**Kick-off: corded robotic pool cleaner**

Our pool dealers want a cleaner that owners can leave to work alone. We will sell it under our own brand and have it made under contract, 30,000 a year. It is a corded, tracked robot with its own pump and cartridge filter. It sits in the middle of the price range, so cost counts, but returns for leaks would cost us more.

**Cleaning**
- Scrubs and vacuums the floor and walls, up to the waterline, of concrete and vinyl in-ground pools.
- Covers a 10 x 5 m pool in a 90-minute run without a filter rinse.
- Travels at 14 m/min or more on the floor.
- Pumps at least 250 L/min with a clean filter, and holds dust down to 10 µm.

**Supply**
- Runs from our 24 V DC, 180 W poolside supply, which has a keyed two-pole 10 A outlet and the on/off switch.
- Draws no more than 84 W in normal running.
- Works up to 15 m from the supply.

**Handling**
- At most 10.5 kg dry, without the floating cord.
- At most 520 mm long, 480 mm wide and 350 mm high when packed away.
- Owners lift it out by the handle while it is full of water. Allow 220 N at the hand. The water must be out within 10 seconds.

**Environment and safety**
- IP68 at 3 m depth, in chlorinated water up to 30 °C, with storage in the sun.
- A 5.6 mm finger probe must not reach the pump's rotor from above.

**Upkeep**
- The owner takes out and rinses the filter without tools.
- A dealer changes brushes and tracks with ordinary hand tools.

The control program is a separate job. Processes, materials and suppliers are open.

The designer's answer:

The lift limit sets the body's size. Of the 220 N at the hand, a 9.5 kg robot takes 93 N, which leaves 127 N, or 13 L of water. The body can't trap more than that. Under water the problem reverses: the robot must be heavy enough to sink, yet light enough to climb.

**Filter and motors between two brushes**

I put a brush roller at each end, with axles 312 mm apart and 45 mm above the floor. The 90 mm brushes carry the robot, so the same fins scrub and pull. About 200 mm of length is left between them for filter and motors. Pleated panels of 300 x 170 mm hold about 0.33 m² of 5 µm media each. Laid flat, only one fits in that length. Stood on edge, two fit, with a sealed motor box 84 mm wide between them. That doubles the area before a rinse, so they stand.

Water enters through two flapped slots in the bottom lid, rises between the panels, passes outward through them and leaves at the top. The pump motor stands upright in the middle of the box, with a 70 mm propeller directly on its shaft. I plan for 270 L/min against 5 kPa, which is 22.5 W of water power. At 2,800 rpm I estimate 0.13 N m for the propeller and 0.02 N m for the seal. The motor is rated at 0.15 N m, so nothing is spare, and the board must limit its current as the filter clogs.

**One drive motor or two**

Two gearmotors would let the robot steer, but a second adds about 0.9 kg, even without the ballast that a single one needs. That uses up nearly all the margin under 10.5 kg, and it would fill the control board's place beside the pump motor. One gearmotor gives 2 N m at 80 rpm. Its 16-tooth pulley drives a track round 22-tooth wheels on both rollers, and the roller tubes carry the motion to the other track. The brushes turn at 58.2 rpm: π x 0.09 m x 58.2 = 16.5 m/min. The tracks run nearly 6 mm clear of a flat floor.

Steering is left to the handle. It is a hollow float that folds 85° each way and can be set up to 11° askew. Folded, its lift then acts up to 216 x sin 11° = 41 mm off the centreline, which turns the robot as it leaves a wall. A single pass over 50 m² at 317 mm width takes about 10 minutes, so 90 minutes allows many overlaps.

The tracks are TPU, moulded in the shape of their path, with a back only 2 mm thick so that they bend easily. There is no tensioner. A 0.6% stretch of the 50 mm² back at 35 MPa leaves 10 N, and the teeth and lugs should raise that to about 15 N. Two idlers a side are pushed in last and take up the slack.

**Holding on under water**

I estimate the sunk weight at 6 N. The lid's skirts stop 9 mm above the floor, and the side plates about 12 mm. Through gaps like these the water would lose only about 270 Pa over 0.06 m². That is 16 N of suction and a grip of 10 to 12 N on a wall, less than the climb takes. So soft lips, 1 mm thick, halve the gaps to 4.5 and 6 mm. Water squeezing under them should lose about 970 Pa, which sucks the robot down with 58 N. The jet adds 4.5 kg/s x 1.07 m/s = 4.8 N. At a friction of 0.5 the brushes pull 34 N on the floor, against 7 N of drag and cord. That pull needs 34 x 0.045 x 16/22 = 1.1 N m at the motor. Bending both tracks takes about 0.4 more, so grip is the limit and torque isn't.

The gearmotor sits to the right and would heel the robot. A foam block under the right cover and a 0.32 kg stainless bar under the left cancel that. The bar is dead mass, the price of a single drive motor.

**Thirteen litres to lift**

The grip is a hollow ASA section, 34 x 26 mm with 2.5 mm walls. With 220 N in the middle of a 354 mm span, the moment is 19.5 N m and the stress about 16 MPa, which ASA carries with its yield of about 40 MPa. The bottom lid sees the water plus about 2 kg of cartridge and wet dirt, 150 N in all. An upright frame of 2 mm walls, 42 mm high, carries it to two quarter-turn latches. Eighteen slots in each apron, 8 x 16 mm, let the water out past rubber flaps that the pump sucks shut.

**Keeping the box dry**

The motor box and its lid are glass-filled polypropylene. The lid closes from below on a 3 mm nitrile cord squeezed to 2.35 mm, under 14 screws. At 3 m depth the water presses the lid on with about 700 N, so pressure helps the seal. Both shafts leave through bought twin-lip seals, and O-rings seal the gearmotor's screws. The board, with fuse, reverse-supply block, motor drivers and leak inputs, hangs beside the pump motor. No two of its plugs are alike.

The floating cord is 16.7 m of 2 x 1.5 mm². Its 0.4 ohm loses 1.3 V at 3.4 A. An 8 mm lead passes the left cover, a strain relief and a gland.

**Making 30,000 a year**

At this volume nearly every plastic piece is injection moulded, and that shapes the body. The body tucks in behind each brush, which would trap the hood's core, so each tuck is an apron of its own. The hood, side plates, covers and handle are ASA for the sun. The lid and cartridge are ABS. Wheels, pulley and idlers are acetal and run on polyethylene bearings that have 0.4 mm of play to pass grit. Brushes, panel seals and drain flaps are moulded EPDM. The lips under the skirts and side plates are cut from TPU sheet and glued on. The roller tubes are extruded PVC with two keys in the bore. One side cover fits both sides.

**Assembly and service**

The motor box is closed and leak-tested first. Side plates, hood and aprons go round it, the side plates get their lips, then the rollers are laid in their cradles from both ends. The pulley, tracks and idlers follow in view, then the covers, and the handle drops in upright through keyholes. The cartridge and lid go in last, from below. To change a track, the dealer undoes the two handle screws with a 3 mm hex key, then that side's three cover screws and two idler screws with a cross-head driver. A brush needs both sides opened, because each roller runs in both tracks. The left cover stays threaded on the lead.

**Check against the brief**

- Floor: to be tested. Walls to the waterline: to be tested, both on concrete and on vinyl. The climb takes 6 N for the weight, 5 N for the drag and 2 N for the cord, so 13 N in all. At the waterline the handle's float also comes out and its lift is lost: 10 N of displaced water less 2 N of plastic is 8 N, which makes 21 N. With the soft lips the brushes grip with (58 + 4.8) x 0.5 = 31 N. This is still the weakest point, because it hangs on an estimated suction, which falls with the square of the flow: at 220 L/min the grip is down to 21 N. The climb with a loaded filter, and whether dirt still passes the lips, have to be tested.
- 10 x 5 m in 90 minutes without a rinse: to be tested, with the control program. On a wall the brushes resist a turn with up to 31 N x 0.156 m = 4.8 N m, and the handle gives only 8 N x 0.041 m = 0.33 N m. So the program has to stop the pump for the robot to turn as it leaves the wall.
- Speed: to be tested. I work out 16.5 m/min, or about 15.6 if the cord's loss slows the motor in proportion, and 15.0 if the fins also give by 1.6 mm. That is only 7% over the 14 needed, before any slip.
- Flow: about 270 L/min estimated, to be tested. With the pump on, the brushes carry 6 + 58 + 4.8 = 69 N. If their fins give by 1.6 mm, the gaps under the lips lose a third, the suction nearly doubles and the flow falls to 250 L/min, so the fins' give has to be measured too.
- Dust: to be tested. The 5 µm media is fine enough, provided the seals hold. At lift-out the lid may sag about 0.9 mm. Seals as deep below as above would press only 0.7 mm into its gasket, and some dirt could slip by, so their lower lips reach 1.8 mm into it. With a third of that lost to set, 1.2 mm is left and they still press.
- Power: to be tested. I estimate 3.4 A x 24 V = 82 W with a clean filter. As it clogs, the board lets the pump take 0.1 A more, which makes 84 W and leaves no margin. If more is measured, the pump's limit must come down. Both motors at their limits draw 6.1 A, within the supply's 7.5 A, and the cord ends in the keyed two-pole 10 A plug.
- Reach: met, 16.7 m of cord, where 15 m away and 3 m down takes 15.3 m.
- Mass: met, 9.5 kg of the 10.5 kg allowed.
- Size, handle folded: met, under 460 x 440 x 310 mm against 520 x 480 x 350 mm.
- 220 N lift: to be tested. The grip holds by calculation; the welds, hubs and pivot slides are not calculated yet, and must be before the tools are ordered.
- Draining: about 6 seconds estimated, to be tested with a loaded filter, which the water between the panels has to pass.
- IP68 at 3 m and 30 °C water: to be tested, as are the life of acetal, of the nitrile seals and of the lips' glue in chlorine, and of the TPU tracks in the sun.
- Finger probe: met, the widest gap above the propeller is 5 mm, under the probe's 5.6 mm.
- Filter without tools, service with hand tools: met.
- Price level: not costed. Parts, tools and assembly have to be priced before release.

Two more weak spots need tests. In a jam the gearmotor can reach 4 N m, yet at 2 N m the track already pulls with 76 N and may jump teeth. The brushes slip at about 1.5 N m, so the board's 2.1 A limit on the gearmotor must come down to about 1 A, or 1.8 N m. A 100 N push on the folded grip loads the arms' stops to about 31 MPa, and the bending at their roots has still to be worked out.

design.py (build123d, millimetres) builds the pieces and their assembly, and ends with product, the parts list, where each made piece names the folder of its shop programs. Its other words: bodies: what moves as one, the first standing still; joins: how the copies of a body hold; joints: a tree, each at 0 in the pose drawn; after: joints that move first; holds_by: the pair that keeps a setting, or hand, or load; lifted: off the floor for this move; stops: copies that meet at the end of a range; couples: gears, screws, belts and cables; followers: pushed along until they touch; rolls: how it runs on the floor; cables: drawn only; order: each copy with the way it comes from, and how far; show: about six seconds of the product at work; comes_out: pulls right out; along: threaded on before the wire is fixed; limbs: a latch, tab or flap that bends as part of its piece; yearly: how many are made in a year; spec: the ratings, loads, sizes and flows of such a product; drives: what moves each axis. Part 1 of 3:

FILE: design.py
"""Pieces that are moulded across the robot are built in the side frame: X along the run, Y up, Z outward from the middle."""
import functools
import math
from bisect import bisect
from itertools import accumulate

from build123d import *


# ---- Mouldings
WALL, DRAFT, SHUT_OFF = 2.8, 0.7, 3.3  # shut-off: the lean of faces on which a mould's halves meet
CORNER_R = 1  # of inside corners
PLAY = 0.2  # a side, on wet bearings and slides
BOSS, PILOT, CLEAR = 9, 3.3, 4.5  # for 4.2 screws
SMALL_BOSS, SMALL_PILOT, SMALL_CLEAR = 7.5, 2.8, 3.8  # for 3.5 screws

# ---- Rollers
AXLE_Y, AXLE_Z = 156, 45
BRUSH_D, BRUSH_ROOT, BRUSH_LENGTH, BRUSH_SHIFT = 90, 48, 317, -4.5
FINS, FIN_ROOT, FIN_TIP, SLITS, SLIT_PITCH, SLIT_WIDTH = 14, 2.6, 1.3, 11, 28.3, 1
GUSSET_HIGH, GUSSET_LOW, GUSSET_THICKNESS, DIMPLE_D, DIMPLE_DEPTH = 38, 29, 1.4, 4.5, 0.5
TUBE_D, TUBE_WALL, TUBE_END = 42, 3, 164.5
KEY_WIDTH, KEY_HEIGHT, SPIGOT_LENGTH, SPOKES, FLUTE = 5, 1.5, 24, 6, 2
FLANGE_D, FLANGE_THICKNESS = 69, 3
BRUSH_SCREW, WHEEL_SCREW, ROLLER_PILOT = 5 * SLIT_PITCH, 159.5, 2.3

# ---- Tracks
TRACK_IN, TRACK_OUT, TRACK_WIDTH = 168, 194, 25
TOOTH_PITCH, TOOTH_HEIGHT, TOOTH_ROOT, TOOTH_TIP = 10.3, 4.4, 5, 2.6
TRACK_TEETH, TRACK_STRETCH, TRACK_BITE, RIM_GAP = 90, 0.006, 0.8, 0.2  # bite: how far the wheels spread it when it is fitted
TRACK_BACK, LUG_HEIGHT, LUG_WIDTH, LUG_FLAT, LUG_END, TRACK_SEAM = 2, 2, 12, 18, 3.3, 0.2
WHEEL_TEETH, PULLEY_TEETH = 22, 16
# The track's inner face on a wheel and on the pulley. Once it is stretched, the pitch holds in the middle of its back.
WHEEL_R, PULLEY_R = (n * TOOTH_PITCH * (1 + TRACK_STRETCH) / (2 * math.pi) - TRACK_BACK / 2 - TRACK_BITE for n in (WHEEL_TEETH, PULLEY_TEETH))
GROOVE_DEPTH = TOOTH_HEIGHT - TRACK_BITE
IDLER_R = PULLEY_R - GROOVE_DEPTH
IDLER_PATH_R = IDLER_R - TRACK_BITE + TRACK_BACK + LUG_HEIGHT
PULLEY_Z, IDLER_Y, IDLER_Z = 125, 60.2, AXLE_Z + WHEEL_R + IDLER_PATH_R  # so that the path is as long as the track's teeth
BEARING_D, BEARING_BORE, BEARING_IN, BEARING_OUT, POST_END, POST_RIB = 26, 21, 173, 196, 186, 27
STUB_END, IDLER_LEAD, RUNNING_GAP, PULLEY_BOSS = POST_END - 2.5, 2, 0.8, 17
AXLES, STUBS = [(-AXLE_Y, AXLE_Z), (AXLE_Y, AXLE_Z)], [(-IDLER_Y, IDLER_Z), (IDLER_Y, IDLER_Z)]

# ---- Body: outlines are corners (across, up, radius) of the right half, from the bottom upward
TOP, HOOD_END, COVER_EDGE = 288, 116, 122
FLANK = [(145.4, 0, 0), (143, 176, 30), (79, TOP, 45)]
RIM = [(108, 9.5, 0), (108, 78, 30), (144, 103, 16), *FLANK[1:]]
HOOD_INSET, HOOD_WALL, HOOD_SEAM = 6, 3, 112
HOOD_TOP = TOP - HOOD_INSET
HOOD_LUGS, APRON_LUG, LUG_LENGTH, LUG_D = [(42, 277, 90), (116.6, 200, 30)], (115, 96.2, -55), 13, 8.4  # place, and the way to the wall
APRON_DOWEL = (104.2, 22.5)
VENT_D, VENT_X, VENT_SLIT = 6, 62, 3
DRAIN_SLOTS, DRAIN_PITCH, DRAIN_WIDTH, DRAIN_LOW, DRAIN_HIGH, DRAIN_LAP = 18, 11, 8, 29, 45, 3
DRAIN_Y, DRAIN_ROOT, DRAIN_THICKNESS, DRAIN_OPEN = RIM[0][0] - HOOD_INSET, DRAIN_HIGH + DRAIN_LAP, 1.2, 25
DRAIN_STUDS, DRAIN_STUD_D = [(x, 52.5) for x in range(-92, 93, 46)], 3.5
HOOD_SCREWS = [lug[:2] for lug in (*HOOD_LUGS, APRON_LUG)]
RIDGE_Y, RIDGE_Z = 129.5, 97.5
BADGE_SIZE, BADGE_Z, BADGE_THICKNESS = 35, 223, 1

# ---- Side plate
PLATE_IN, PLATE_OUT = 156, 159
TUB = [(102, RIM[0][1], 0), (102, 208, 15), (78, 236, 15)]
SKIRT_SCREWS, STANDOFF_END, KEYHOLE_SCREW = [(-60, 24.3), (60, 24.3)], 178, (0, 239)
CRADLE_LOW, CRADLE_HIGH, CRADLE_IN, CRADLE_OUT = 25, 65, 163.8, 167.4
TRIM_Y, TRIM_Z, TRIM_SEAT = 32, 50, 172
TRIM_POSTS = [(-TRIM_Y, TRIM_Z), (TRIM_Y, TRIM_Z)]
PLATE_RIBS, RIB_HEIGHT = [(-64, 64, TRIM_Z - 1, TRIM_Z + 1), (-90, 90, 63, 65), *((y - 1, y + 1, 30, 64) for y in (-TRIM_Y, TRIM_Y)), (83, 85, 64, 196), (-85, -83, 64, 196)], 5
LATCH_Z = 18.8

# ---- Trim and grip under water
# The gearmotor lies 96 to the right of the middle and heels the robot by 1.1 N m. The side float under the right cover and the weight under
# the left cancel that. Rollers, arms, covers and hood flood and vent, so the robot weighs 6 N under water and sinks with the pump off.
# The pump adds its jet (5 N over the duct, 8 N through the grille) and 58 N of suction: 270 L/min pass under the soft lips of the lid's skirts and
# the side plates, 52 cm2 in all, and lose 970 Pa on the 0.06 m2 inside them. At a friction of 0.5 the brushes then pull 34 N or more on the floor,
# against 5 N of drag at 16.5 m/min and 2 N of the cord, and 31 to 33 N on a wall, against 13 N of weight, drag and cord, or 21 N at the waterline.
WEIGHT_LENGTH, WEIGHT_HEIGHT, WEIGHT_THICKNESS = 100, 40, 10
SIDE_FLOAT, SIDE_FLOAT_CROWN = [(97, 33, 3), (97, 71, 3), (42, 71, 12), (17, 98, 6)], 208

# ---- Side cover
CROWN = [(214, 27, 9), (214, 95, 500), (196, 195, 450), (164, TOP, 11)]
CROWN_R, CROWN_SHARE, COVER_DRAFT = 305, 0.53, 2  # the crown's arc takes that share of the width, the corners the rest
CHEEK_ROWS = [28, 30, 34, 42, 54, 72, 92, 114, 134, 152, 168, 184, 200, 216, 232, 246, 258, 268, 276, 282, 286, TOP]
GILL_ROWS = [*CHEEK_ROWS[:7], 110, 124, 133, *range(139, 173, 3), 177, 186, *CHEEK_ROWS[12:]]
GILL_Z, GILL_RISE, GILL_RAMP, GILL_FADE = 148, 46, 10, 50  # the crease at the flank, its rise to the middle, its height, and how far above it the hollow runs out
CORNER_BELOW, CORNER_IN_GILL, CORNER_ABOVE = 0.95, 0.75, 0.82  # how full the corner is: 0.55 is round, 1 nearly square
SHIELD, SHIELD_DEPTH = [(0, 123, 50), (125, 295, 0), (-125, 295, 0)], 1.2
# rows: outward; from and to along the run; bottom and top
POD_ROWS, POD_SKEW = [(116, 30, 190, -40, 146), (142, 42, 188, -22, 135), (166, 50, 187, -7, 119), (187, 57, 186, 5, 100), (204, 72, 184, 14, 76), (218, 112, 174, 29, 53)], 0.25
POD_TIP, POD_LEAN, POD_BLEND, POD_EDGE = (120, 48, 217), (8, 3), 12, 8  # the flat at its end leans in toward the wheel's front, and downward
FENDER_Z, FENDER_STEP, ARCH_Z, ARCH_OUT = 96, 162.5, 87.5, 195.5
PIVOT_Z, SLOT_HALF, SLOT_HEIGHT, KEYHOLE_HALF, KEYHOLE_TOP = 205, 51, 28, 14.5, 260
COLLAR_IN, RAIL_Z, RAIL_OUT = 164, 226.5, 179
CORD_Z, CORD_D, CORD_RING = 175, 8, 20

# ---- Handle
FOLD, SLANT = 85, 11
CREASE, HANDLE_WALL = 216, 2.5
# rows: across the robot, half width, underside, top
FLOAT_ROWS = [(50, 15, 205, 227), (57, 25, 197, 235), (70, 33, 192, 242), (92, 40, 188, 249), (125, 43, 187, 253), (160, 43, 187, 254), (196, 43, 187, 254)]
GRIP_ROWS = [(-66, 22, 199, 233), (-35, 18, 202, 230), (0, 17, 203, 229), (35, 18, 202, 230), (66, 22, 199, 233)]
BULKHEAD, FLOAT_PEG = 174.5, 115
# rows: along the arm, half width, inner face, outer face, seam
ARM_ROWS = [(0, 12.9, 196.4, 210.5, 199.5), (22, 14, 196, 212.2, 198.5), (50, 17, 194.3, 214, 197), (90, 23, 189, 214, 195), (140, 31, 181, 212, 192.5), (177, 36, 173, 209.5, 189.5), (198, 40, 168, 207.5, 183), (CREASE, 44, 167, 205, 177)]
ARM_SEAM = [(-30, 201, 0), (178, 191, 40), (CREASE, 177, 10), (272, 175.5, 0)]
HEAD_DEPTH, LINER_END, LINER_SCREW = 39, 196, 105
ARM_VENTS, VENT_WIDTH, VENT_DEPTH = (-9, 9), 6, 2.5
HUB_D, HUB_IN, HUB_PLAY, HUB_WELL = 24.4, 187, 0.5, 10.8
HUB_SLEEVE, HUB_ROOM, LUG_ANGLE, LUG_BORE, LUG_WEB, STOP_WEB = 11.4, 18.6, 120, 12.4, 3.5, 2.4
SHOULDER_D, SHOULDER_LENGTH, SHOULDER_END = 6, 25, 180  # shoulder screw 6 x 25 with an M5 thread
HUB_SEAT = SHOULDER_END + SHOULDER_LENGTH - HUB_PLAY
SLIDE_FACE, SLIDE_BACK, SLIDE_ANGLE, SLIDE_HALF, SLIDE_HEIGHT, CHANNEL_WALL = 179.5, 170, 9, 27.6, 34, 3.5
CLICK_LENGTH, CLICK_THICKNESS, CLICK_GAP, CLICK_D, CLICK_PROUD, CLICK_DEPTH, CLICK_NOTCHES = 22, 2.2, 2.2, 5, 1.3, 4.5, 5
SLIDE_FOOT, NUT_SEAT, LINER_SEAT = PIVOT_Z - SLIDE_HEIGHT / 2, SHOULDER_END, 194.5  # the shoulder tightens on the nut and clamps no plastic

# ---- Outlet
CAP_TOP, CAP_PLAN, CAP_FRONT = 307, [(77, -65, 22), (82, 0, 200), (77, 65, 22)], [(90, 250, 0), (90, 285, 0), (61, 307, 42)]
CAP_POCKET, CAP_SCREW, GRIP_RIBS = [(54, 20, 3), (73, 23, 3), (67, 51, 8), (42, 45, 3)], (59, 35), (57, 61, 65, 69, 73)
THROAT_D, THROAT_WAIST, THROAT_MOUTH, RING_D, INNER_RING_D, VANES = 96, 280, 256, 57, 43, 8
DUCT_D, GUARD_HUB, GUARD_RINGS = 73, 15, (13.2, 32.5)

# ---- Motor unit
BOX_RIM, BOARD_ROOF, DRIVE_ROOF, TOWER_ROOF, BOX_WALL = 92, 155, 162, 236, 3
BOX_HALF, BOX_END, TOWER_LEFT, TOWER_RIGHT = 42, 144, -62, 43
GLAND_THREAD, GLAND_LENGTH, GLAND_SEAL = 16, 8, 0.8  # M16 x 1.5
BOX_FLANGE, BOX_FLANGE_END, BOX_SCREW_Y = 53, 153, 33
SIDE_SCREWS, END_SCREWS = [(x, y) for x in range(-135, 136, 54) for y in (-48.5, 48.5)], [(-148.3, 0), (148.3, 0)]
LID_SCREWS = SIDE_SCREWS + END_SCREWS
GASKET_CORD, GASKET_SQUEEZED, GASKET_GROOVE, GASKET_PATH = 3, 2.35, 3.9, (143.5, 41.5, 8)
BOX_LID_Z = BOX_RIM - GASKET_SQUEEZED - BOX_WALL
SEAL_D, SEAL_WIDTH, SPIGOT_D = 19, 7, 26  # twin-lip shaft seals 8 x 19 x 7 and 10 x 19 x 7
GEAR_FACE, GEAR_SIZE, GEAR_LENGTH, GEAR_HOLES, DRIVE_CAN, DRIVE_LENGTH, DRIVE_SHAFT, DRIVE_FLAT, DRIVE_SHAFT_END = 140, 60, 38, 45, 54, 94, 10, 3.75, 174
PUMP_FACE, PUMP_CAN, PUMP_LENGTH, PUMP_FLANGE, PUMP_LUGS, PUMP_SHAFT, PUMP_TIP, PUMP_FLAT = 221, 63, 108, 70, 38, 8, 6, 2.3
PUMP_SEAL, PUMP_SHAFT_END, SEAL_LEAD = 241, 269, 25  # lead: the angle of every ramp that a seal's lip passes
GEAR_SEAT, RING_CORD, RING_SQUEEZED, RING_POCKET = BOX_END + 0.5, 1.5, 1.2, 7.5  # O-ring 4 x 1.5
IMPELLER_D, IMPELLER_HUB, IMPELLER_LOW, IMPELLER_HIGH = 70, 24, 255, 272
# At 2800 rpm, 270 L/min against 5 kPa (filter 1.9, outlet 1.9, inlets 0.27, lips 0.97) takes 0.13 N m, and the seal 0.02.
BLADES, BLADE_SWEEP, BLADE_PITCH, BLADE_THICKNESS, BLADE_EDGE = 3, 60, 43, 2.2, 1
BOARD_X, BOARD_Z, BOARD_LENGTH, BOARD_WIDTH, BOARD_THICKNESS = -92, 143, 90, 68, 1.6
BOARD_HOLES = [(x, y) for x in (-33, 25) for y in (-29, 29)]
SOCKETS = {"supply": ((38, 0), "VH", 2), "pump": ((38, 16), "VH", 3), "drive": ((38, -16), "XH", 3), "probe": ((-38, 0), "XH", 2)}  # place, JST series, poles: no two alike
SOCKET_PITCH, SOCKET_HOLE, PLUG_HEIGHT = {"VH": 3.96, "XH": 2.5}, {"VH": 1.7, "XH": 1}, {"VH": 14, "XH": 9.8}
PROBES, PROBE_Z = [(-100, -12), (-100, 12)], 90.7

# ---- Filter and bottom lid
PANEL_LENGTH, PANEL_HEIGHT, PANEL_THICKNESS, PANEL_Y, PANEL_WALL, PANEL_FLOOR, PLEATS = 300, 170, 17, 75.5, 2, 1.8, 72
PANEL_PLAY, PANEL_REBATE, LIP_HEIGHT, LIP_THICKNESS, LIP_PRESS, LIP_SINK = 0.3, 3, 8, 1, 0.4, 1.8  # sink: into the gasket of the lid, which may sag by 0.9
LID_Z, LID_WALL, LID_HALF, LID_END, LID_SKIRT = 22, 2.6, 98.4, 155.4, 9
LID_TOP = LID_Z + LID_WALL
FLOOR_LIP_SEAT, FLOOR_LIP_THICKNESS = 6, 1  # seat: the height that is glued
LEDGE_HALF, LEDGE_END, LEDGE = 97.3, 154.6, (LID_TOP + 0.3, LID_TOP + 3)  # the lid shuts against it
FOAM_THICKNESS, FOAM_SQUEEZED, FOAM_OUTSIDE, FOAM_INSIDE = 3, 2, (154.3, 92.3, 1), (148, 78, 3)
FRAME_WALL, FRAME_DRAFT, FRAME_LEAD, SADDLE_HALF, SADDLE_Z, WINDOW_HALF = 2.2, 0.5, 2.4, 55, 77, 147
FRAME_LIP = 7
FRAME_FOOT, PANEL_Z = LID_TOP + FOAM_SQUEEZED, LID_TOP + FOAM_THICKNESS + PANEL_HEIGHT / 2
FRAME_TOP = PANEL_Z + PANEL_HEIGHT / 2 + PANEL_PLAY + FRAME_WALL
INLET, INLET_HALF, INLET_TOP = (32, 52), 112, 34
GIRDER_END, GIRDER_HALF, GIRDER_WALL, GIRDER_TOP, GIRDER_FLAT = 146, 70, 2, 67, (70, 25)  # flat: how far from its middle a long and a short side keep their height
SPINE_LOW, SPINE_DIP, SPINE_RISE = 40, 55, 100
FLAP_Y, FLAP_THICKNESS, FLAP_PIN, FLAP_HALF, FLAP_OPEN = 25, 1.6, 4, 117, 60
FLAP_Z, KEEPER = INLET_TOP + FLAP_THICKNESS / 2, (126, FLAP_Y - 6.2)
LATCH_X, LATCH_REACH, LATCH_WIDTH, LATCH_PIVOT = 135, 26, 18, 7.9
LATCH_STOPS, LATCH_FIN, LATCH_RAMP = [(-18, LATCH_WIDTH / 2 + 2), (LATCH_WIDTH / 2 + 2, -18)], 13.5, 1.6
FINGER_R, FINGER_THICKNESS, FINGER_GAP, FINGER_ROOT, FINGER_NOSE = 29.6, 2.2, 0.6, 166, 203  # root and nose: angles from the blade
DETENT_D, DETENT_DEPTH, DETENT_ANGLE = 4, 1.1, FINGER_NOSE + 5


# ---------------------------------------------------------------- Features and outlines
CUT, KEEP = Mode.SUBTRACT, Mode.INTERSECT
ON_BASE = (Align.CENTER, Align.CENTER, Align.MIN)
SIDES = RIGHT, LEFT = Plane.YZ.location, Rot(0, 0, 180) * Plane.YZ.location
END_ON = Plane((0, 0, 0), x_dir=(0, 0, 1), z_dir=(-1, 0, 0))  # of the side frame: outward and up


def slope(degrees):
    return math.tan(math.radians(degrees))


def polar(radius, degrees):
    return radius * math.cos(math.radians(degrees)), radius * math.sin(math.radians(degrees))


def mirrored(half):
    """The corners of a symmetric outline, from those of its right half."""
    return [*half, *((-u, *rest) for u, *rest in half[::-1])]


def rectangle(u0, u1, v0, v1, radius=0):
    return [(u0, v0, radius), (u1, v0, radius), (u1, v1, radius), (u0, v1, radius)]


def centred(u, v, radius):
    return rectangle(-u, u, -v, v, radius)


def outline(corners, inset=0.0):
    """A face through corners (u, v, radius) that run anticlockwise, drawn in by inset."""
    points, bends = [Vector(u, v) for u, v, _ in corners], []
    for k, (point, (*_, radius)) in enumerate(zip(points, corners)):
        a, b = (point - points[k - 1]).normalized(), (points[(k + 1) % len(points)] - point).normalized()
        turn = math.atan2(a.cross(b).Z, a.dot(b))
        point += Vector(0, 0, 1).cross(a + b) * (inset / (1 + a.dot(b)))
        reach = max(radius - math.copysign(1, turn) * inset, 0.3) * math.tan(abs(turn) / 2) if radius else 0
        bends.append((point - a * reach, a, point + b * reach))
    edges = []
    for k, (start, heading, end) in enumerate(bends):
        edges.append(Edge.make_line(bends[k - 1][2], start))
        if start != end:
            edges.append(Edge.make_tangent_arc(start, heading, end))
    return Face(Wire(edges))


def prism(corners, z0, z1, draft=DRAFT, inset=0.0, on=Plane.XY):
    """An outline drawn from z0 to z1, narrowing by the draft."""
    if not draft:
        return Solid.extrude(on.offset(z0) * outline(corners, inset), on.z_dir * (z1 - z0))
    ends = (0, z0), (abs(z1 - z0) * slope(draft), z1)
    return Solid.make_loft([on.offset(z) * outline(corners, inset + lean).outer_wire() for lean, z in ends], ruled=True)


def pad(corners, z0, z1, mode=Mode.ADD, **how):
    """Adds a drafted pad or rib to the part, or cuts a pocket."""
    add(prism(corners, z0, z1, **how), mode=mode)


def peg(d, z0, z1, mode=Mode.ADD, draft=DRAFT):
    """Adds a round boss to the part, or cuts a hole: d across at z0, narrowing by the draft toward z1."""
    length, turn = abs(z1 - z0), (0 if z1 > z0 else 180, 0, 0)
    with Locations((0, 0, z0)):
        if draft:
            Cone(d / 2, d / 2 - length * slope(draft), length, rotation=turn, align=ON_BASE, mode=mode)
        else:
            Cylinder(d / 2, length, rotation=turn, align=ON_BASE, mode=mode)


def pilot(z0, z1, d=PILOT):
    """A cored hole for a thread-forming screw, with its lead-in."""
    peg(d, z0, z1, CUT, draft=0)
    peg(d + 1, z0, z0 + math.copysign(0.6, z1 - z0), CUT, draft=45)


def wedge(start, end, radius=60):
    """The corners of a slice about Z between two angles."""
    return [(0, 0, 0), *((*polar(radius, angle), 0) for angle in (start, (start + end) / 2, end))]


def bow(inner, outer, start, end, z0, z1):
    """A drafted wall about Z, between two radii and two angles."""
    with BuildPart() as part:
        peg(2 * outer, z0, z1)
        peg(2 * inner, z0, z1, CUT, draft=-DRAFT)
        pad(wedge(start, end), z0, z1, KEEP)
    return part.part


def stub(root):
    """Adds an idler's axle: a tube that its bearing's socket takes, with a lead-in."""
    out, lean = BEARING_BORE / 2 - 0.28, (STUB_END - root) * slope(DRAFT)
    turned([(out + lean, root), (out, STUB_END - 1), (out - 0.7, STUB_END), (out - 1.8, STUB_END), (out - 1.8 - lean, root)])


def turned(points, mode=Mode.ADD):
    """Revolves a section of points (radius, z) about Z."""
    add(Solid.revolve(Face(Wire.make_polygon([(r, 0, z) for r, z in points])), 360, Axis.Z), mode=mode)


def reach(face, height):
    """How far an outline stands out at that height."""
    return max(v.X for v in face.intersect(Edge.make_line((0, height), (400, height))).vertices())


# ---------------------------------------------------------------- Sculpted bodies
def section(x, y0, y1, z0, z1, n, mid, draft, side):
    """The upper (side 1) or lower (-1) half of an outline across X: y0 to y1 wide at height mid; n 2 is an ellipse."""
    y, half, high = (y0 + y1) / 2, (y1 - y0) / 2, (z1 if side > 0 else z0) - mid
    lean = min(slope(draft) * abs(high), 0.6 * half)
    turns = [k * math.pi / 400 for k in range(401)]
    rise = [abs(math.sin(t)) ** (2 / n) if 0 < k < 400 else 0 for k, t in enumerate(turns)]
    fine = [Vector(x, y + (half - lean * r) * math.copysign(abs(math.cos(t)) ** (2 / n), math.cos(t)), mid + high * r) for t, r in zip(turns, rise)]
    run = [0, *accumulate((b - a).length for a, b in zip(fine, fine[1:]))]
    spots = [(bisect(run, s := run[-1] * k / 12) - 1, s) for k in range(1, 12)]
    points = [fine[0], *(fine[i] + (fine[i + 1] - fine[i]) * ((s - run[i]) / (run[i + 1] - run[i])) for i, s in spots), fine[-1]]
    ways = [(b - a).normalized() * (run[-1] / 12) for a, b in (fine[:2], fine[-2:])]
    return Wire([Edge.make_spline(points, ways, parameters=list(range(13)), scale=False), Edge.make_line(fine[-1], fine[0])])


def even(rows, count=18):
    """Rows at even steps, on curves that pass through the given ones and never overshoot them."""
    steps = [math.hypot(b[0] - a[0], max(abs(v - u) for u, v in zip(a[1:5], b[1:5]))) for a, b in zip(rows, rows[1:])]
    rates = [[(v - u) / h for u, v in zip(a, b)] for a, b, h in zip(rows, rows[1:], steps)]
    slopes = [rates[0], *([2 * p * q / (p + q) if p * q > 0 else 0 for p, q in zip(a, b)] for a, b in zip(rates, rates[1:])), rates[-1]]
    out = []
    for i in range(count):
        s, k = i * sum(steps) / (count - 1), 0
        while k < len(steps) - 1 and s > steps[k]:
            s, k = s - steps[k], k + 1
        t, h = s / steps[k], steps[k]
        out.append([(1 + 2 * t) * (1 - t) ** 2 * a + t * (1 - t) ** 2 * h * p + t * t * (3 - 2 * t) * b + t * t * (t - 1) * h * q for a, b, p, q in zip(rows[k], rows[k + 1], slopes[k], slopes[k + 1])])
    return out


def half_body(rows, side, wall=0.0, dome=0.0, draft=3):
    """One half of a smooth body along X, or with a wall the room inside it; a dome of that depth closes its far end."""
    def grade(k, i):
        a, b = rows[max(k - 1, 0)], rows[min(k + 1, len(rows) - 1)]
        return math.hypot(1, (b[i] - a[i]) / (b[0] - a[0]))

    rows = [(r[0], *(r[i] + wall * grade(k, i) * (1 if i % 2 else -1) for i in range(1, 5)), *r[5:]) for k, r in enumerate(rows)]
    if dome:
        x, y0, y1, z0, z1, n, mid = rows[-1]
        rows += [(x + (dome - wall) * math.sqrt(1 - f * f), y0 * f, y1 * f, mid + (z0 - mid) * f, mid + (z1 - mid) * f, n, mid) for f in (0.97, 0.9, 0.8, 0.65, 0.5, 0.35, 0.2)]
    return Solid.make_loft([section(*r[:6], r[6] - side * wall / 4, draft, side) for r in even(rows, 30 if dome else 14)])


# ---------------------------------------------------------------- Side cover
def ease(share):
    """From 0 to 1, without a corner at either end."""
    return (1 - math.cos(math.pi * min(max(share, 0), 1))) / 2


def gill(u, z):
    """How full the cheek's corner is at that place: square under the gill, hollow just over it, and round again at the shoulder."""
    over = z - GILL_Z - GILL_RISE * max(1 - (u / FLANK[1][0]) ** 2, 0) ** 1.4
    return CORNER_BELOW + (CORNER_IN_GILL - CORNER_BELOW) * ease(over / GILL_RAMP + 0.5) + (CORNER_ABOVE - CORNER_IN_GILL) * ease(over / GILL_FADE)


def cheek_section(z, half, crown, fullness):
    """A level cut through the cheek: two drafted flanks, two corners and the crown. High ones dip outward and low ones rise, for draft."""
    lean, draft = math.asin(CROWN_SHARE * half / CROWN_R), slope(COVER_DRAFT)
    arc = [Vector(CROWN_R * math.sin(lean * k), crown - COVER_EDGE - CROWN_R * (1 - math.cos(lean * k))) for k in (1, 0.84, 0.6, 0.3, 0)]
    out = (arc[0].Y - (half - arc[0].X) * math.tan(lean)) / (1 - draft * math.tan(lean))
    base, foot, corner = (Vector(half - w * draft, w) for w in (-5, 0.1 * out, out))

    def bend(t, full):
        handles = foot, foot + (corner - foot) * full, arc[0] + (corner - arc[0]) * full, arc[0]
        return sum((p * (math.comb(3, k) * t ** k * (1 - t) ** (3 - k)) for k, p in enumerate(handles)), Vector())

    side = [base, *(bend(k / 14, fullness(bend(k / 14, CORNER_ABOVE).X, z)) for k in range(14)), *arc]
    points = [*side, *(Vector(-p.X, p.Y) for p in side[-2::-1])]
    steps = [1.4, *[1] * 14, 1.6, 2.4, 3, 3]
    level = Plane((0, z, COVER_EDGE), x_dir=(1, 0, 0), z_dir=(0, -1, slope(1.2) * (1 - 2 * z / TOP)))
    return level * Wire([Edge.make_spline(points, parameters=[0, *accumulate(steps + steps[::-1])]), Edge.make_line(points[-1], points[0])])


@functools.cache
def cheek(at_rim, at_crown, gills=True):
    """The swelling of the cover, drawn in by so much at its rim and at its crown."""
    rim = outline(mirrored(FLANK), at_rim)
    (x, bottom, radius), lift = CROWN[0], at_crown - at_rim
    side = outline([(x, bottom - lift, radius), *CROWN[1:-1], (CROWN[-1][0], TOP + lift, CROWN[-1][2]), (0, TOP + lift, 0), (0, bottom - lift, 0)], at_crown)
    heights = [z + at_rim * (1 - 2 * (z - bottom) / (TOP - bottom)) - 0.02 for z in (GILL_ROWS if gills else CHEEK_ROWS)]
    fullness = (lambda u, z: gill(u + at_rim, z + at_rim / 3)) if gills else (lambda u, z: CORNER_ABOVE)
    return Solid.make_loft([cheek_section(z, reach(rim, z), reach(side, z), fullness) for z in heights])


@functools.cache
def pod(depth):
    """The fender over the brush's end, which arches down into the flare over the wheel, at that depth under the skin."""
    rings = []
    for k, (x, y0, y1, z0, z1) in enumerate(POD_ROWS):
        a, b = POD_ROWS[max(k - 1, 0)], POD_ROWS[min(k + 1, len(POD_ROWS) - 1)]
        y0, y1, z0, z1 = (size + way * depth * math.hypot(1, (b[i] - a[i]) / (b[0] - a[0])) for i, (size, way) in enumerate(zip((y0, y1, z0, z1), (1, -1, 1, -1)), 1))
        skew = POD_SKEW * (POD_ROWS[-1][0] - x)
        points = [((y0 + y1) / 2 + (y1 - y0) / 2 * u - skew * v, (z0 + z1) / 2 + (z1 - z0) / 2 * v, x) for u, v in (polar(1, angle) for angle in range(-90, 270, 30))]
        rings.append(Wire([Edge.make_spline(points, periodic=True, parameters=list(range(13)))]))
    flat = Plane(POD_TIP, z_dir=(slope(POD_LEAN[0]), -slope(POD_LEAN[1]), 1))
    body = Solid.make_loft(rings).split(flat.offset(-depth), Keep.BOTTOM)
    return body.fillet(POD_EDGE - depth, body.faces().sort_by(Axis.Z)[-1].edges())


@functools.cache
def cover_form(depth):
    """The cover's solid form at that depth under its skin: the cheek and two pods."""
    return cheek(depth, depth).fuse(pod(depth), pod(depth).mirror(Plane.YZ))


def cover_skin():
    """The outer form, cut open for the wheels, with each pod blended into the cheek."""
    form, skins = (cheek(0, 0).fuse(pod(0)) - wheel_arch()).solid(), (cheek(0, 0).shell(), pod(0).shell())
    half = form.fillet(POD_BLEND, [e for e in form.edges() if all(skin.distance_to(e @ 0.5) < 0.02 for skin in skins)]).split(Plane.YZ)
    return half.fuse(half.mirror(Plane.YZ))


def wheel_arch():
    """What is open behind and below the cover: the body's side, the brushes' ends and the track. Its lips lean, so that the mould shuts on them."""
    fall = slope(SHUT_OFF)
    edge = [(100, -120, 0), (ARCH_OUT, -120, 0), (ARCH_OUT, ARCH_Z - (ARCH_OUT - FENDER_STEP) * fall, 7.5), (FENDER_STEP + 0.5, ARCH_Z, 1.5), (FENDER_STEP, FENDER_Z, 2),
            (COVER_EDGE, FENDER_Z + (FENDER_STEP - COVER_EDGE) * fall, 10), (COVER_EDGE, 320, 0), (100, 320, 0)]
    return prism(edge, -250, 250, 0, on=END_ON)


def arc_wall(radius, low, high):
    """The room inside a circle about the robot's upright axis, on which the handle slants."""
    return Solid.make_cylinder(radius, high - low, Plane((0, low, 0), x_dir=(0, 0, -1), z_dir=(0, 1, 0)))


def handle_slot():
    low, high = PIVOT_Z - SLOT_HEIGHT / 2, PIVOT_Z + SLOT_HEIGHT / 2
    return mirrored([(SLOT_HALF, low, 13), (SLOT_HALF, high, 13), (KEYHOLE_HALF + 2, high, 9), (KEYHOLE_HALF, KEYHOLE_TOP, 13)])


def bearing_places():
    return [(0, PULLEY_Z), *STUBS, *AXLES]


def under_skin(u, v):
    """How far out the cover's inner face lies at that place."""
    return max(point.Z for point, _ in cover_form(WALL).find_intersection_points(Axis((u, v, 0), (0, 0, 1))))


def skirt_lug(end=ARCH_OUT):
    """A lug for a screw under the skirt; the mould shuts on its open side."""
    return prism(rectangle(-6.8, 6.8, -4.6, 6.8, 1), STANDOFF_END, end, -SHUT_OFF)


def skirt_recess():
    """The room for a screw's head and the driver, in a lug under the skirt."""
    return prism(rectangle(-4.6, 4.6, -8, 4.4, 1), STANDOFF_END + WALL, ARCH_OUT + 20, -DRAFT)


def make_side_cover():
    """Its three middle posts locate it in the idlers' and the pulley's bearings. Its screws go in from outside, under the skirt and through the keyhole."""
    with BuildPart() as inside:  # collar round the slot, bearing posts and screw bosses
        pad(handle_slot(), COLLAR_IN, 205, inset=-2.4, draft=-DRAFT)
        add(arc_wall(SLIDE_FACE + PLAY, 100, RAIL_Z), mode=CUT)
        for place in bearing_places():
            with Locations(place):
                peg(BEARING_BORE - 1.4, POST_END, POST_END + 1, draft=-35)
                peg(BEARING_BORE, POST_END + 1, 216, draft=-DRAFT)
                peg(BEARING_BORE - 3.4, POST_END, 216, CUT)
                with PolarLocations(0, 6):  # ribs that spread the track's pull
                    pad(rectangle(BEARING_BORE / 2 - 1, POST_RIB, -0.7, 0.7), BEARING_OUT + 0.6, 216, draft=-0.6)
        with Locations(*AXLES):
            peg(BOSS - 0.6, POST_END, 216, draft=-0.5)
        with Locations(*SKIRT_SCREWS), Locations((-5.8, 0), (5.8, 0)):  # ribs over the skirt's lugs
            pad(rectangle(-0.7, 0.7, 6, 15), STANDOFF_END, 216, draft=-0.6)
    with BuildPart() as shield:
        pad(SHIELD, 125, 220, draft=-DRAFT)
        add(cheek(-1.5, SHIELD_DEPTH, False), mode=CUT)
        with Locations((0, CORD_Z)):
            peg(CORD_RING + 2, 190, 220, CUT, draft=8)
    with BuildPart() as part:
        add(cover_skin())
        add(shield.part, mode=CUT)
        add(wheel_arch() & inside.part)
        add(cover_form(WALL) - inside.part, mode=CUT)
        pad(handle_slot(), COLLAR_IN - 1, 220, CUT, draft=-DRAFT)
        with Locations((0, CORD_Z)):
            peg(CORD_D + 1.5, 190, 205, CUT, draft=-4)
        for u, v in AXLES:
            with Locations((u, v)):
                peg(PILOT, POST_END, under_skin(abs(u), v) - 1, CUT, draft=0)
        floor, top = COLLAR_IN + WALL, KEYHOLE_SCREW[1] + 7
        rail = [(COLLAR_IN, RAIL_Z + 0.3), (RAIL_OUT, RAIL_Z), (RAIL_OUT, RAIL_Z + 2.4), (floor, RAIL_Z + 2.7), (floor, top), (COLLAR_IN, top)]
        pad([(*p, 0) for p in rail], -KEYHOLE_HALF - 2.7, KEYHOLE_HALF + 2.7, draft=0, on=END_ON)  # the rail across the keyhole's foot
        with Locations(*SKIRT_SCREWS):
            add(skirt_lug())
            add(skirt_recess(), mode=CUT)
        with Locations(*SKIRT_SCREWS):
            peg(CLEAR, STANDOFF_END, STANDOFF_END + WALL, CUT, draft=0)
        with Locations(KEYHOLE_SCREW):
            peg(CLEAR, COLLAR_IN, floor, CUT, draft=0)
    return part.part


# ---------------------------------------------------------------- Hood, aprons and side plates
def tunnel(corners, inset, half=HOOD_END):
    """An outline of the side view, drawn straight across the robot."""
    return prism(mirrored(corners), -half, half, 0, inset, Plane.YZ)


def lugs(places):
    """Adds a boss for a side plate's screw at each end of a wall."""
    for y, z, way in places:
        with Locations(RIGHT * Pos(y, z) * Rot(0, 0, way), LEFT * Pos(-y, z) * Rot(0, 0, 180 - way)):
            half = LUG_D / 2
            pad([(-half, -half, 4), (3.5, -half, 0), (3.5, half, 0), (-half, half, 4)], HOOD_END, HOOD_END - LUG_LENGTH, draft=-DRAFT)
            pilot(HOOD_END, HOOD_END - LUG_LENGTH + 1.5)


def make_hood():
    with BuildPart() as part:
        add(tunnel(FLANK, HOOD_INSET))
        with BuildPart(mode=CUT):
            add(tunnel(FLANK, HOOD_INSET + HOOD_WALL, HOOD_END + 1))
            with Locations(*cap_screws()):
                peg(BOSS, HOOD_TOP, HOOD_TOP - 13, CUT)
        split(bisect_by=Plane.XY.offset(HOOD_SEAM))
        peg(THROAT_D + 7.6, HOOD_TOP - 10, TOP, CUT, draft=0)
        with Locations((VENT_X, 0), (-VENT_X, 0)):  # let the air under the roof out into the cap
            peg(VENT_D, HOOD_TOP - 10, TOP, CUT, draft=0)
        with Locations(*cap_screws()):
            pilot(HOOD_TOP, HOOD_TOP - 11.3)
        lugs([*HOOD_LUGS, *((-y, z, 180 - way) for y, z, way in HOOD_LUGS)])
    return part.part


def make_apron():
    """The tuck of the hood under a brush; a moulding of its own, so that the hood leaves its core."""
    with BuildPart() as part:
        add(tunnel(RIM, HOOD_INSET))
        with Locations((0, 0, RIDGE_Z)):
            pad(rectangle(8 - HOOD_END, HOOD_END - 8, -1.3, 1.3, 1), 8 - RIDGE_Y, -RIDGE_Y, on=Plane.XZ)
        add(tunnel([(RIM[0][0], 0, 0), *RIM[1:]], HOOD_INSET + HOOD_WALL, HOOD_END + 1), mode=CUT)
        split(bisect_by=Plane.XY.offset(HOOD_SEAM), keep=Keep.BOTTOM)
        split(bisect_by=Plane.XZ, keep=Keep.BOTTOM)
        lugs([APRON_LUG, (*APRON_DOWEL, 180)])
        pad(rectangle(-HOOD_END, HOOD_END, *LEDGE), -TUB[0][0] + 1, -LEDGE_HALF, draft=0, on=Plane.XZ)
        with BuildSketch(Plane.XZ.offset(-DRAIN_Y)):  # the drain's slots and the holes for its flap
            with Locations((0, (DRAIN_LOW + DRAIN_HIGH) / 2)), GridLocations(DRAIN_PITCH, 0, DRAIN_SLOTS, 1):
                RectangleRounded(DRAIN_WIDTH, DRAIN_HIGH - DRAIN_LOW, 1.5)
            with Locations(*DRAIN_STUDS):
                Circle(DRAIN_STUD_D / 2)
        extrude(amount=HOOD_WALL, mode=CUT)
    return part.part


def make_drain_flap():
    """Hangs on barbed studs outside an apron's slots, on the filter's clean side. The pump sucks it shut."""
    half, stem, root = (DRAIN_SLOTS - 1) * DRAIN_PITCH / 2 + DRAIN_WIDTH / 2 + DRAIN_LAP, DRAIN_STUD_D / 2 - 0.05, DRAIN_STUDS[0][1]
    with BuildPart() as part:
        pad(rectangle(-half, half, DRAIN_LOW - DRAIN_LAP, root + 4, 2), 0, -DRAIN_THICKNESS, draft=0)
        pad(rectangle(-half, half, root - 4, root + 4, 2), 0, -2 * DRAIN_THICKNESS, draft=0)
        with Locations(*DRAIN_STUDS):
            turned([(0, 0), (stem, 0), (stem, HOOD_WALL), (stem + 0.6, HOOD_WALL), (stem + 0.6, HOOD_WALL + 0.3), (stem - 0.4, HOOD_WALL + 1.6), (0, HOOD_WALL + 1.6)])
    return part.part


def make_badge():
    """Of film that comes metallised."""
    with BuildPart() as part:
        with BuildSketch():
            RectangleRounded(BADGE_SIZE, BADGE_SIZE, 1)
        extrude(amount=BADGE_THICKNESS)
    return part.part


def sector(inner, outer, angle, height, draft):
    """A block between two circles about the robot's upright axis, at the height of the pivots."""
    fan = prism([(0, 0, 0), (polar(200, angle)[1], polar(200, angle)[0], 0), (-polar(200, angle)[1], polar(200, angle)[0], 0)], -260, -150, 0, on=Plane.XZ)
    band = prism(rectangle(-90, 90, PIVOT_Z - height / 2, PIVOT_Z + height / 2), SLIDE_FACE, 140, draft)
    return (fan & band & arc_wall(outer, 150, 260)) - arc_wall(inner, 150, 260)


def arc_pad(half, height, radius, base):
    """A drafted pad at the height of the pivots, crowned by a circle about the robot's upright axis."""
    return prism(rectangle(-half, half, PIVOT_Z - height / 2, PIVOT_Z + height / 2), SLIDE_FACE, base, -DRAFT) & arc_wall(radius, 150, 260)


def cradle_room():
    """All that lies between a cradle's upper and lower edge, which lean together from the plate's web outward."""
    return prism(rectangle(0, AXLE_Y - 12, CRADLE_LOW, CRADLE_HIGH), HOOD_END, CRADLE_OUT, SHUT_OFF)


def over_sill():
    """All that lies above the side plate's open lower edge, which rises outward so that the mould shuts on it."""
    return prism(rectangle(-200, 200, RIM[0][1], 400), HOOD_END, PLATE_OUT + 1, SHUT_OFF)


def cradle():
    """Cups a wheel's flange from the body's side, so that the track holds the roller in place until the cover's bearing lifts it clear."""
    wall, end = TUB[0][0], AXLE_Y - 20
    with BuildPart() as part:
        section = [(wall - 1, HOOD_END), (wall, HOOD_END), (wall + 0.5, CRADLE_IN), (end, CRADLE_IN), (end, CRADLE_OUT), (wall - 2.6, CRADLE_OUT), (wall - 2.8, PLATE_OUT - 1), (wall - 1, PLATE_OUT - 1)]
        pad([(*p, 0) for p in section], -CRADLE_HIGH, -CRADLE_LOW, draft=0, on=Plane.XZ)
        add(cradle_room(), mode=KEEP)
        with Locations(AXLES[1]):
            peg(FLANGE_D + 2 * RUNNING_GAP, CRADLE_IN, CRADLE_OUT, CUT, draft=-DRAFT)
    return part.part


def make_side_plate():
    web, channel, gate = HOOD_END + HOOD_WALL, SLIDE_HEIGHT + 2 * PLAY, SLIDE_ANGLE + SLANT
    with BuildPart() as part:
        pad(mirrored(RIM), HOOD_END, COVER_EDGE)
        pad(mirrored([(RIM[0][0], 0, 0), *RIM[1:]]), COVER_EDGE + 1, web, CUT, inset=2.6)
        pad(rectangle(-8, 8, HOOD_TOP + 0.6, TOP - 2.8, 1), HOOD_END, web, CUT, draft=0)  # lets the air out from under the cover
        # the tub for the filter's ends, and all that stands on it
        pad(mirrored(TUB), HOOD_END, PLATE_OUT)
        fillet([e for e in part.edges().filter_by_position(Axis.Z, web - 0.1, web + 0.1) if RIM[0][1] + 1 < e.center().Y < TUB[-1][1] + 1 and abs(e.center().X) < TUB[0][0] + 0.5], CORNER_R)
        add(over_sill(), mode=KEEP)
        notch = cradle_room().split(Plane.YZ.offset(TUB[0][0]))  # for the steel behind a cradle
        add([notch, notch.mirror(Plane.YZ)], mode=CUT)
        add(arc_pad(polar(SLIDE_FACE, gate)[1] + 2, channel + 2 * CHANNEL_WALL, SLIDE_FACE - 0.5, PLATE_IN))
        add(sector(SLIDE_BACK - 0.5, 190, gate, channel, DRAFT), mode=CUT)
        for k in range(CLICK_NOTCHES):  # for the nose of the slide's finger
            out, along = polar(SLIDE_FACE - CLICK_DEPTH / 2, SLANT * (2 * k / (CLICK_NOTCHES - 1) - 1))
            with Locations((along, SLIDE_FOOT - CLICK_PROUD + CLICK_D / 2 + 0.2)):
                peg(CLICK_D + 1, SLIDE_FACE, out - CLICK_DEPTH / 2 - 1, CUT)
        add([cradle(), cradle().mirror(Plane.YZ)])
        with Locations((0, PULLEY_Z), *STUBS):
            peg(SPIGOT_D + 5, PLATE_OUT, TRACK_IN - 0.4)
            peg(SPIGOT_D + 0.6, TRACK_IN, PLATE_OUT, CUT)
        for place in STUBS:
            with Locations(place):
                stub(PLATE_OUT)
        with Locations((0, PULLEY_Z)):  # a guard over the lugs: the track can't lift out of the pulley's teeth
            guard = PULLEY_R + TRACK_BITE + TRACK_BACK + LUG_HEIGHT + RUNNING_GAP
            add(bow(guard, guard + 2.6, 25, 155, PLATE_OUT, TRACK_OUT - 4))
        for rib in PLATE_RIBS:
            pad(rectangle(*rib), PLATE_OUT, PLATE_OUT + RIB_HEIGHT)
        for places, end in (SKIRT_SCREWS, STANDOFF_END), (TRIM_POSTS, TRIM_SEAT), (STUBS, STUB_END):
            with Locations(*places):
                peg(BOSS - 0.4, end, PLATE_OUT, draft=-DRAFT)
                pilot(end, PLATE_OUT)
        with Locations(KEYHOLE_SCREW):
            peg(BOSS + 1, HOOD_END, COLLAR_IN)
            pad(rectangle(-BOSS / 2, BOSS / 2, -BOSS / 2, 0), HOOD_END, PLATE_OUT - 1)
            pilot(COLLAR_IN, COLLAR_IN - 13)
            peg(BOSS - 3.6, HOOD_END, COLLAR_IN - 15.5, CUT)
        with BuildPart(mode=CUT) as room:
            pad(mirrored([(TUB[0][0], 0, 0), *TUB[1:]]), HOOD_END - 1, PLATE_IN, inset=2.6)
            fillet(room.faces().sort_by(Axis.Z)[-1].edges(), CORNER_R)
            add(arc_pad(56, channel + 0.5, SLIDE_BACK - 3.3, PLATE_IN - 1))
            for u in -86, -68, 68, 86:  # stops that hold the cartridge down on the lid's gasket against the suction
                pad(rectangle(u - 1.1, u + 1.1, FRAME_TOP - 0.05, FRAME_TOP + 12), PLATE_IN + 1, PLATE_IN - 12, CUT)
            pad(rectangle(-110, 110, *LEDGE), PLATE_IN + 1, LEDGE_END, CUT)
            for way in -1, 1:
                pad(rectangle(*sorted((way * LEDGE_HALF, way * 110)), *LEDGE), PLATE_IN + 0.5, HOOD_END, CUT, draft=0.6, inset=-0.1)
        with Locations(*mirrored([APRON_DOWEL])):
            peg(PILOT - 0.15, HOOD_END, HOOD_END - 4, draft=2)
        for y, z, turn in (0, HOOD_TOP - HOOD_WALL, 0), (134.3, 140, -89.2), (-134.3, 140, 89.2):  # tabs that locate the hood
            with Locations(Pos(y, z) * Rot(0, 0, turn)):
                pad(rectangle(-12, 12, -2.4, -0.2, 0.5), HOOD_END, HOOD_END - 3, draft=4)
        with Locations((0, PULLEY_Z)):
            peg(SPIGOT_D + 0.2, PLATE_IN - 1, PLATE_OUT + 1, CUT, draft=0)
        with Locations((0, CORD_Z)):
            peg(13, PLATE_IN - 1, PLATE_OUT + 1, CUT, draft=0)
        with Locations(*mirrored([*HOOD_SCREWS, (BOX_SCREW_Y, PULLEY_Z)])):
            peg(CLEAR, HOOD_END - 1, PLATE_OUT + 1, CUT, draft=0)
        pad(rectangle(-22, 22, LATCH_Z, LID_Z + 0.7, 1), PLATE_IN - 1, PLATE_OUT + 1, CUT, draft=0)
    return part.part


# ---------------------------------------------------------------- Outlet
def cap_screws():
    return [(i * CAP_SCREW[0], j * CAP_SCREW[1]) for i in (-1, 1) for j in (-1, 1)]


def cap_pockets():
    right = [CAP_POCKET, [(u, -v, r) for u, v, r in CAP_POCKET[::-1]]]
    return [*right, *([(-u, -v, r) for u, v, r in pocket] for pocket in right)]


@functools.cache
def cap_form(depth):
    """The cap's solid form at that depth under its skin."""
    with BuildPart() as part:
        pad(mirrored(CAP_PLAN), HOOD_TOP - 12 - depth, CAP_TOP + 5, draft=3, inset=depth * 1.05 - 0.6)
        pad(mirrored(CAP_FRONT), -80, 80, KEEP, draft=0, inset=depth, on=Plane.XZ)
        crown = [f for f in part.faces() if f.normal_at().Z > 0.5]
        fillet([e for e in part.edges() if sum(e in f.edges() for f in crown) == 1], 5 - depth)
    return part.part


def cap_vents():
    """A slit in each pocket's inner wall, up to the cap's skin, through which the body's air leaves."""
    a, b = Vector(CAP_POCKET[0][:2]), Vector(CAP_POCKET[-1][:2])
    slit = prism(rectangle(-VENT_SLIT / 2, VENT_SLIT / 2, -1.8, 3), HOOD_TOP - 1, CAP_TOP, on=Plane((a + b) / 2, x_dir=b - a)) & cap_form(2.5)
    return [turn * half for half in (slit, slit.mirror(Plane.XZ)) for turn in HALF_TURN]

def make_outlet_cap():
    bore, duct, floor = THROAT_D / 2, DUCT_D / 2, HOOD_TOP + 2.5
    with BuildPart() as ribs:
        for radius in GRIP_RIBS:
            turned([(radius - 1, 285), (radius + 1, 285), (radius + 0.6, 310), (radius - 0.6, 310)])
        pad(rectangle(-90, 90, -16, 16), 280, 312, KEEP)
        add(cap_form(0).moved(Pos(0, 0, 0.9)), mode=KEEP)
    with BuildPart() as part:
        add([cap_form(0), ribs.part])
        with BuildPart(mode=CUT):
            add(cap_form(2.5))
            add(tunnel(FLANK, HOOD_INSET))
            for pocket in cap_pockets():
                pad(pocket, CAP_TOP, HOOD_TOP, CUT, draft=SHUT_OFF, inset=-2)
            add(cap_vents())
        peg(THROAT_D + 8.8, CAP_TOP - 2, THROAT_WAIST - 2.5, draft=2)
        peg(DUCT_D + 6.4, THROAT_WAIST, THROAT_MOUTH)  # the impeller's duct
        turned([(0, THROAT_MOUTH - 1), (duct + 1.8, THROAT_MOUTH - 1), (duct + 0.3, THROAT_MOUTH + 3), (duct, THROAT_WAIST), (bore, THROAT_WAIST), (bore + 2, CAP_TOP + 1), (0, CAP_TOP + 1)], CUT)
        fillet([e for e in part.edges().filter_by(GeomType.CIRCLE) if abs(e.radius - bore) < 0.01 or abs(e.radius - duct - 3.2) < 0.1 or abs(e.radius - bore - 4.4) < 0.1], 1.3)
        for pocket in cap_pockets():
            well = prism(pocket, CAP_TOP + 1, floor, SHUT_OFF)
            add(well.fillet(CORNER_R, well.faces().sort_by(Axis.Z)[0].edges()), mode=CUT)
        with Locations(*cap_screws()):
            peg(CLEAR, HOOD_TOP - 1, floor + 1, CUT, draft=0)
        for d, top in (RING_D, CAP_TOP - 3), (INNER_RING_D, CAP_TOP - 7):
            turned([(d / 2 - 2.6, THROAT_WAIST), (d / 2, THROAT_WAIST), (d / 2 - 0.4, top), (d / 2 - 2.2, top)])
        with PolarLocations(0, VANES, 180 / VANES):  # vanes that stop the swirl
            pad(rectangle(3, INNER_RING_D / 2 - 1, -0.8, 0.8), THROAT_WAIST, THROAT_WAIST + 3)
            pad(rectangle(INNER_RING_D / 2 - 1.5, bore + 1.5, -1.1, 1.1), THROAT_WAIST, THROAT_WAIST + 12)
        peg(GUARD_HUB, THROAT_WAIST, THROAT_WAIST + 3.5)
        for radius in GUARD_RINGS:  # no gap over the impeller is wider than 5, so a child's finger (5.6) stays out
            turned([(radius - 0.7, THROAT_WAIST), (radius + 0.7, THROAT_WAIST), (radius + 0.5, THROAT_WAIST + 3.5), (radius - 0.5, THROAT_WAIST + 3.5)])
        with PolarLocations(0, 2 * VANES, 90 / VANES):
            pad(rectangle(RING_D / 2 - 1.5, RING_D / 2 + 2.5, -1.4, 1.4), THROAT_WAIST, CAP_TOP - 7)
    return part.part


# ---------------------------------------------------------------- Handle
def behind_seam(on=Plane.XZ):
    """All that lies inboard of the seam between an arm and its liner."""
    return prism([(ARM_SEAM[0][0], 100, 0), (ARM_SEAM[-1][0], 100, 0), *ARM_SEAM[::-1]], -80, 80, 0, on=on)


def beyond_float():
    """All that lies outboard of both seams, seen from the float."""
    right = [(240, ARM_SEAM[0][0], 0), (240, ARM_SEAM[-1][0], 0), *((x, s, r) for s, x, r in ARM_SEAM[::-1])]
    return [Rot(0, 0, turn) * prism(right, -80, 80, 0, on=Plane.XZ) for turn in (0, 180)]


@functools.cache
def float_form(side, wall):
    """Half of the bar, two floats and the grip, or with a wall the room in it. Z runs from the pivots to the grip."""
    def body(rows):
        return half_body([(x, -w, w, low, high, 2.1 if side > 0 else 2.8, CREASE) for x, w, low, high in rows], side, wall, draft=10)

    bulb = body(FLOAT_ROWS)
    return body(GRIP_ROWS).fuse(bulb, bulb.mirror(Plane.YZ))


def float_shell(side):
    with BuildPart() as part:
        add(float_form(side, 0))
        with BuildPart(mode=CUT) as room:
            add(float_form(side, HANDLE_WALL))
            for way in -1, 1:  # bulkheads that shut the air in
                pad(rectangle(*sorted((way * BULKHEAD, way * (BULKHEAD + 3))), -60, 60), CREASE - 2 * side, CREASE + 45 * side, CUT, draft=-0.6)
            fillet([e for e in room.edges() if BULKHEAD - 1 < abs(e.center().X) < BULKHEAD + 4 and e.bounding_box().size.Z > 10], CORNER_R)
            with Locations((FLOAT_PEG, 0), (-FLOAT_PEG, 0)):  # posts that locate the halves and bear the water's pressure
                peg(7.5 if side > 0 else 4.4, CREASE - side, CREASE + 40 * side, CUT, draft=-0.5)
        add(beyond_float(), mode=CUT)
    return part.part


def make_float_top():
    with BuildPart() as part:
        add(float_shell(1))
        for way in -1, 1:  # tongues that centre the arms for welding
            pad(rectangle(*sorted((way * (BULKHEAD + 1), way * (BULKHEAD + 5.5))), -39.9, 39.9, 1), CREASE, CREASE + 2.2, draft=1)
        with Locations((FLOAT_PEG, 0), (-FLOAT_PEG, 0)):
            peg(4.2, CREASE, CREASE + 32, CUT, draft=0.5)
    return part.part


def make_float_base():
    with BuildPart() as part:
        add(float_shell(-1))
        with Locations((FLOAT_PEG, 0), (-FLOAT_PEG, 0)):
            peg(4, CREASE, CREASE + 3, draft=3)
    return part.part


@functools.cache
def arm_form(wall):
    """An arm's outer blade and head. X runs from the pivot to the grip, Z outward."""
    return half_body([(s, -w, w, 0, out, 2.35, seam - 2.5) for s, w, _, out, seam in ARM_ROWS], 1, wall, HEAD_DEPTH, 6)


def hub_dome():
    """The blade's own section, swung half round the pivot: the hub's round end runs into the arm without an edge."""
    root = arm_form(0).faces().sort_by(Axis.X)[0].split(Plane.XZ, Keep.BOTTOM)
    return Solid.revolve(root, 180, Axis.Z)


def arm_vents():
    """Notches in the seam at the head's crown, through which its air leaves when the handle floats upright."""
    crown, seam = CREASE + HEAD_DEPTH, ARM_SEAM[-1][1]
    return [prism(rectangle(crown - 7, crown + 2, y - VENT_WIDTH / 2, y + VENT_WIDTH / 2, 1), seam - 1, seam + VENT_DEPTH + 0.5, 5) for y in ARM_VENTS]


@functools.cache
def liner_form(wall):
    rows = ARM_ROWS[2 if wall else 0:]
    return half_body([(s, 0.3 - w, w - 0.3, inner, 0, max(1.8, 3.2 - s / 70), seam + 0.5 + s / 120 + wall) for s, w, inner, _, seam in rows], -1, wall, draft=6)


def in_arm(shape):
    """A shape of the float's frame, in the arm's."""
    return Plane(origin=(0, 0, 0), x_dir=(0, 0, 1), z_dir=(1, 0, 0)) * shape


def dog(middle, angle, root, tip, bore, web):
    """A sector of the hub's ring with a web at each end, drafted from its root to its tip: the arm's and the slide's meet when the handle is folded."""
    fan = wedge(middle - angle / 2, middle + angle / 2, 30)
    with BuildPart() as part:
        peg(HUB_D - 0.35, root, tip)
        peg(bore, root, tip, CUT, draft=-DRAFT)
        pad(fan, root, tip, KEEP, inset=-0.04)
        with BuildPart(mode=CUT):
            peg(HUB_ROOM + 0.1, root, tip, draft=-DRAFT)
            pad(fan, root, tip, KEEP, inset=web, draft=-DRAFT)
    return part.part


def hub_room():
    """Cores the hub round a ribbed sleeve for the shoulder screw, and deeper under the blade. Two of the ribs carry the dog's webs."""
    floor, outer = HUB_SEAT - 2.4, HUB_ROOM / 2
    with BuildPart() as room:
        turned([(HUB_SLEEVE / 2, HUB_IN), (outer, HUB_IN), (outer - 0.2, floor), (HUB_SLEEVE / 2 + 0.2, floor)])
        add(bow(HUB_WELL / 2 + 1.8, outer - 0.25, -40, 40, floor, HUB_SEAT + 3))
        pad(rectangle(-HUB_ROOM, 0, -0.8, 0.8), HUB_IN, HUB_SEAT, CUT, draft=-0.5)
        for way in -1, 1:
            with Locations(Rot(0, 0, way * LUG_ANGLE / 2)):
                pad(rectangle(0, HUB_ROOM, *sorted((way * 0.1, -way * (LUG_WEB + 0.1)))), HUB_IN, HUB_SEAT + 4, CUT, draft=-0.5)
    return room.part


def make_arm():
    """It floods and drains through the open joint beside its hub."""
    waist, lug = ARM_ROWS[0][4], dog(0, LUG_ANGLE, HUB_IN, SLIDE_FACE + HUB_PLAY, LUG_BORE, LUG_WEB)
    bore, well = SHOULDER_D / 2 + PLAY / 2, HUB_WELL / 2
    with BuildPart() as part:
        add([arm_form(0), hub_dome()])
        with BuildPart(mode=CUT):
            add(arm_form(HANDLE_WALL))
            peg(HUB_D - 0.1, waist - 4, 220, CUT, draft=-DRAFT)
            with Locations((LINER_SCREW, 0)):
                peg(SMALL_BOSS - 1, 185, 220, CUT, draft=-DRAFT)
        add([behind_seam(), *arm_vents()], mode=CUT)
        with Locations((LINER_SCREW, 0)):
            peg(SMALL_BOSS, LINER_SEAT, 185, CUT, draft=0)
            pilot(LINER_SEAT, 210, 2.3)
        peg(HUB_D - 0.3, HUB_IN, waist + 0.8, draft=-0.5)
        add(lug)
        add(hub_room(), mode=CUT)
        turned([(0, HUB_IN), (bore, HUB_IN), (bore + 0.15, HUB_SEAT - 0.5), (bore + 0.6, HUB_SEAT), (well, HUB_SEAT), (well + 0.15, 215), (0, 215)], CUT)
    return part.part


def make_arm_liner():
    with BuildPart() as part:
        add(liner_form(0))
        add(liner_form(HANDLE_WALL - 0.3), mode=CUT)
        add(behind_seam(), mode=KEEP)
        split(bisect_by=Plane.YZ.offset(LINER_END), keep=Keep.BOTTOM)
        split(bisect_by=Plane.YZ.offset(HUB_D / 2 + 0.4))
        add(in_arm(float_form(-1, -PLAY)), mode=CUT)
        with Locations((LINER_SCREW, 0)):
            peg(SMALL_BOSS, LINER_SEAT, LINER_SEAT - 7.3, draft=-1)
            peg(6, LINER_SEAT - 7, 180, CUT, draft=-3)
            peg(3.2, LINER_SEAT, 180, CUT, draft=0)
    return part.part
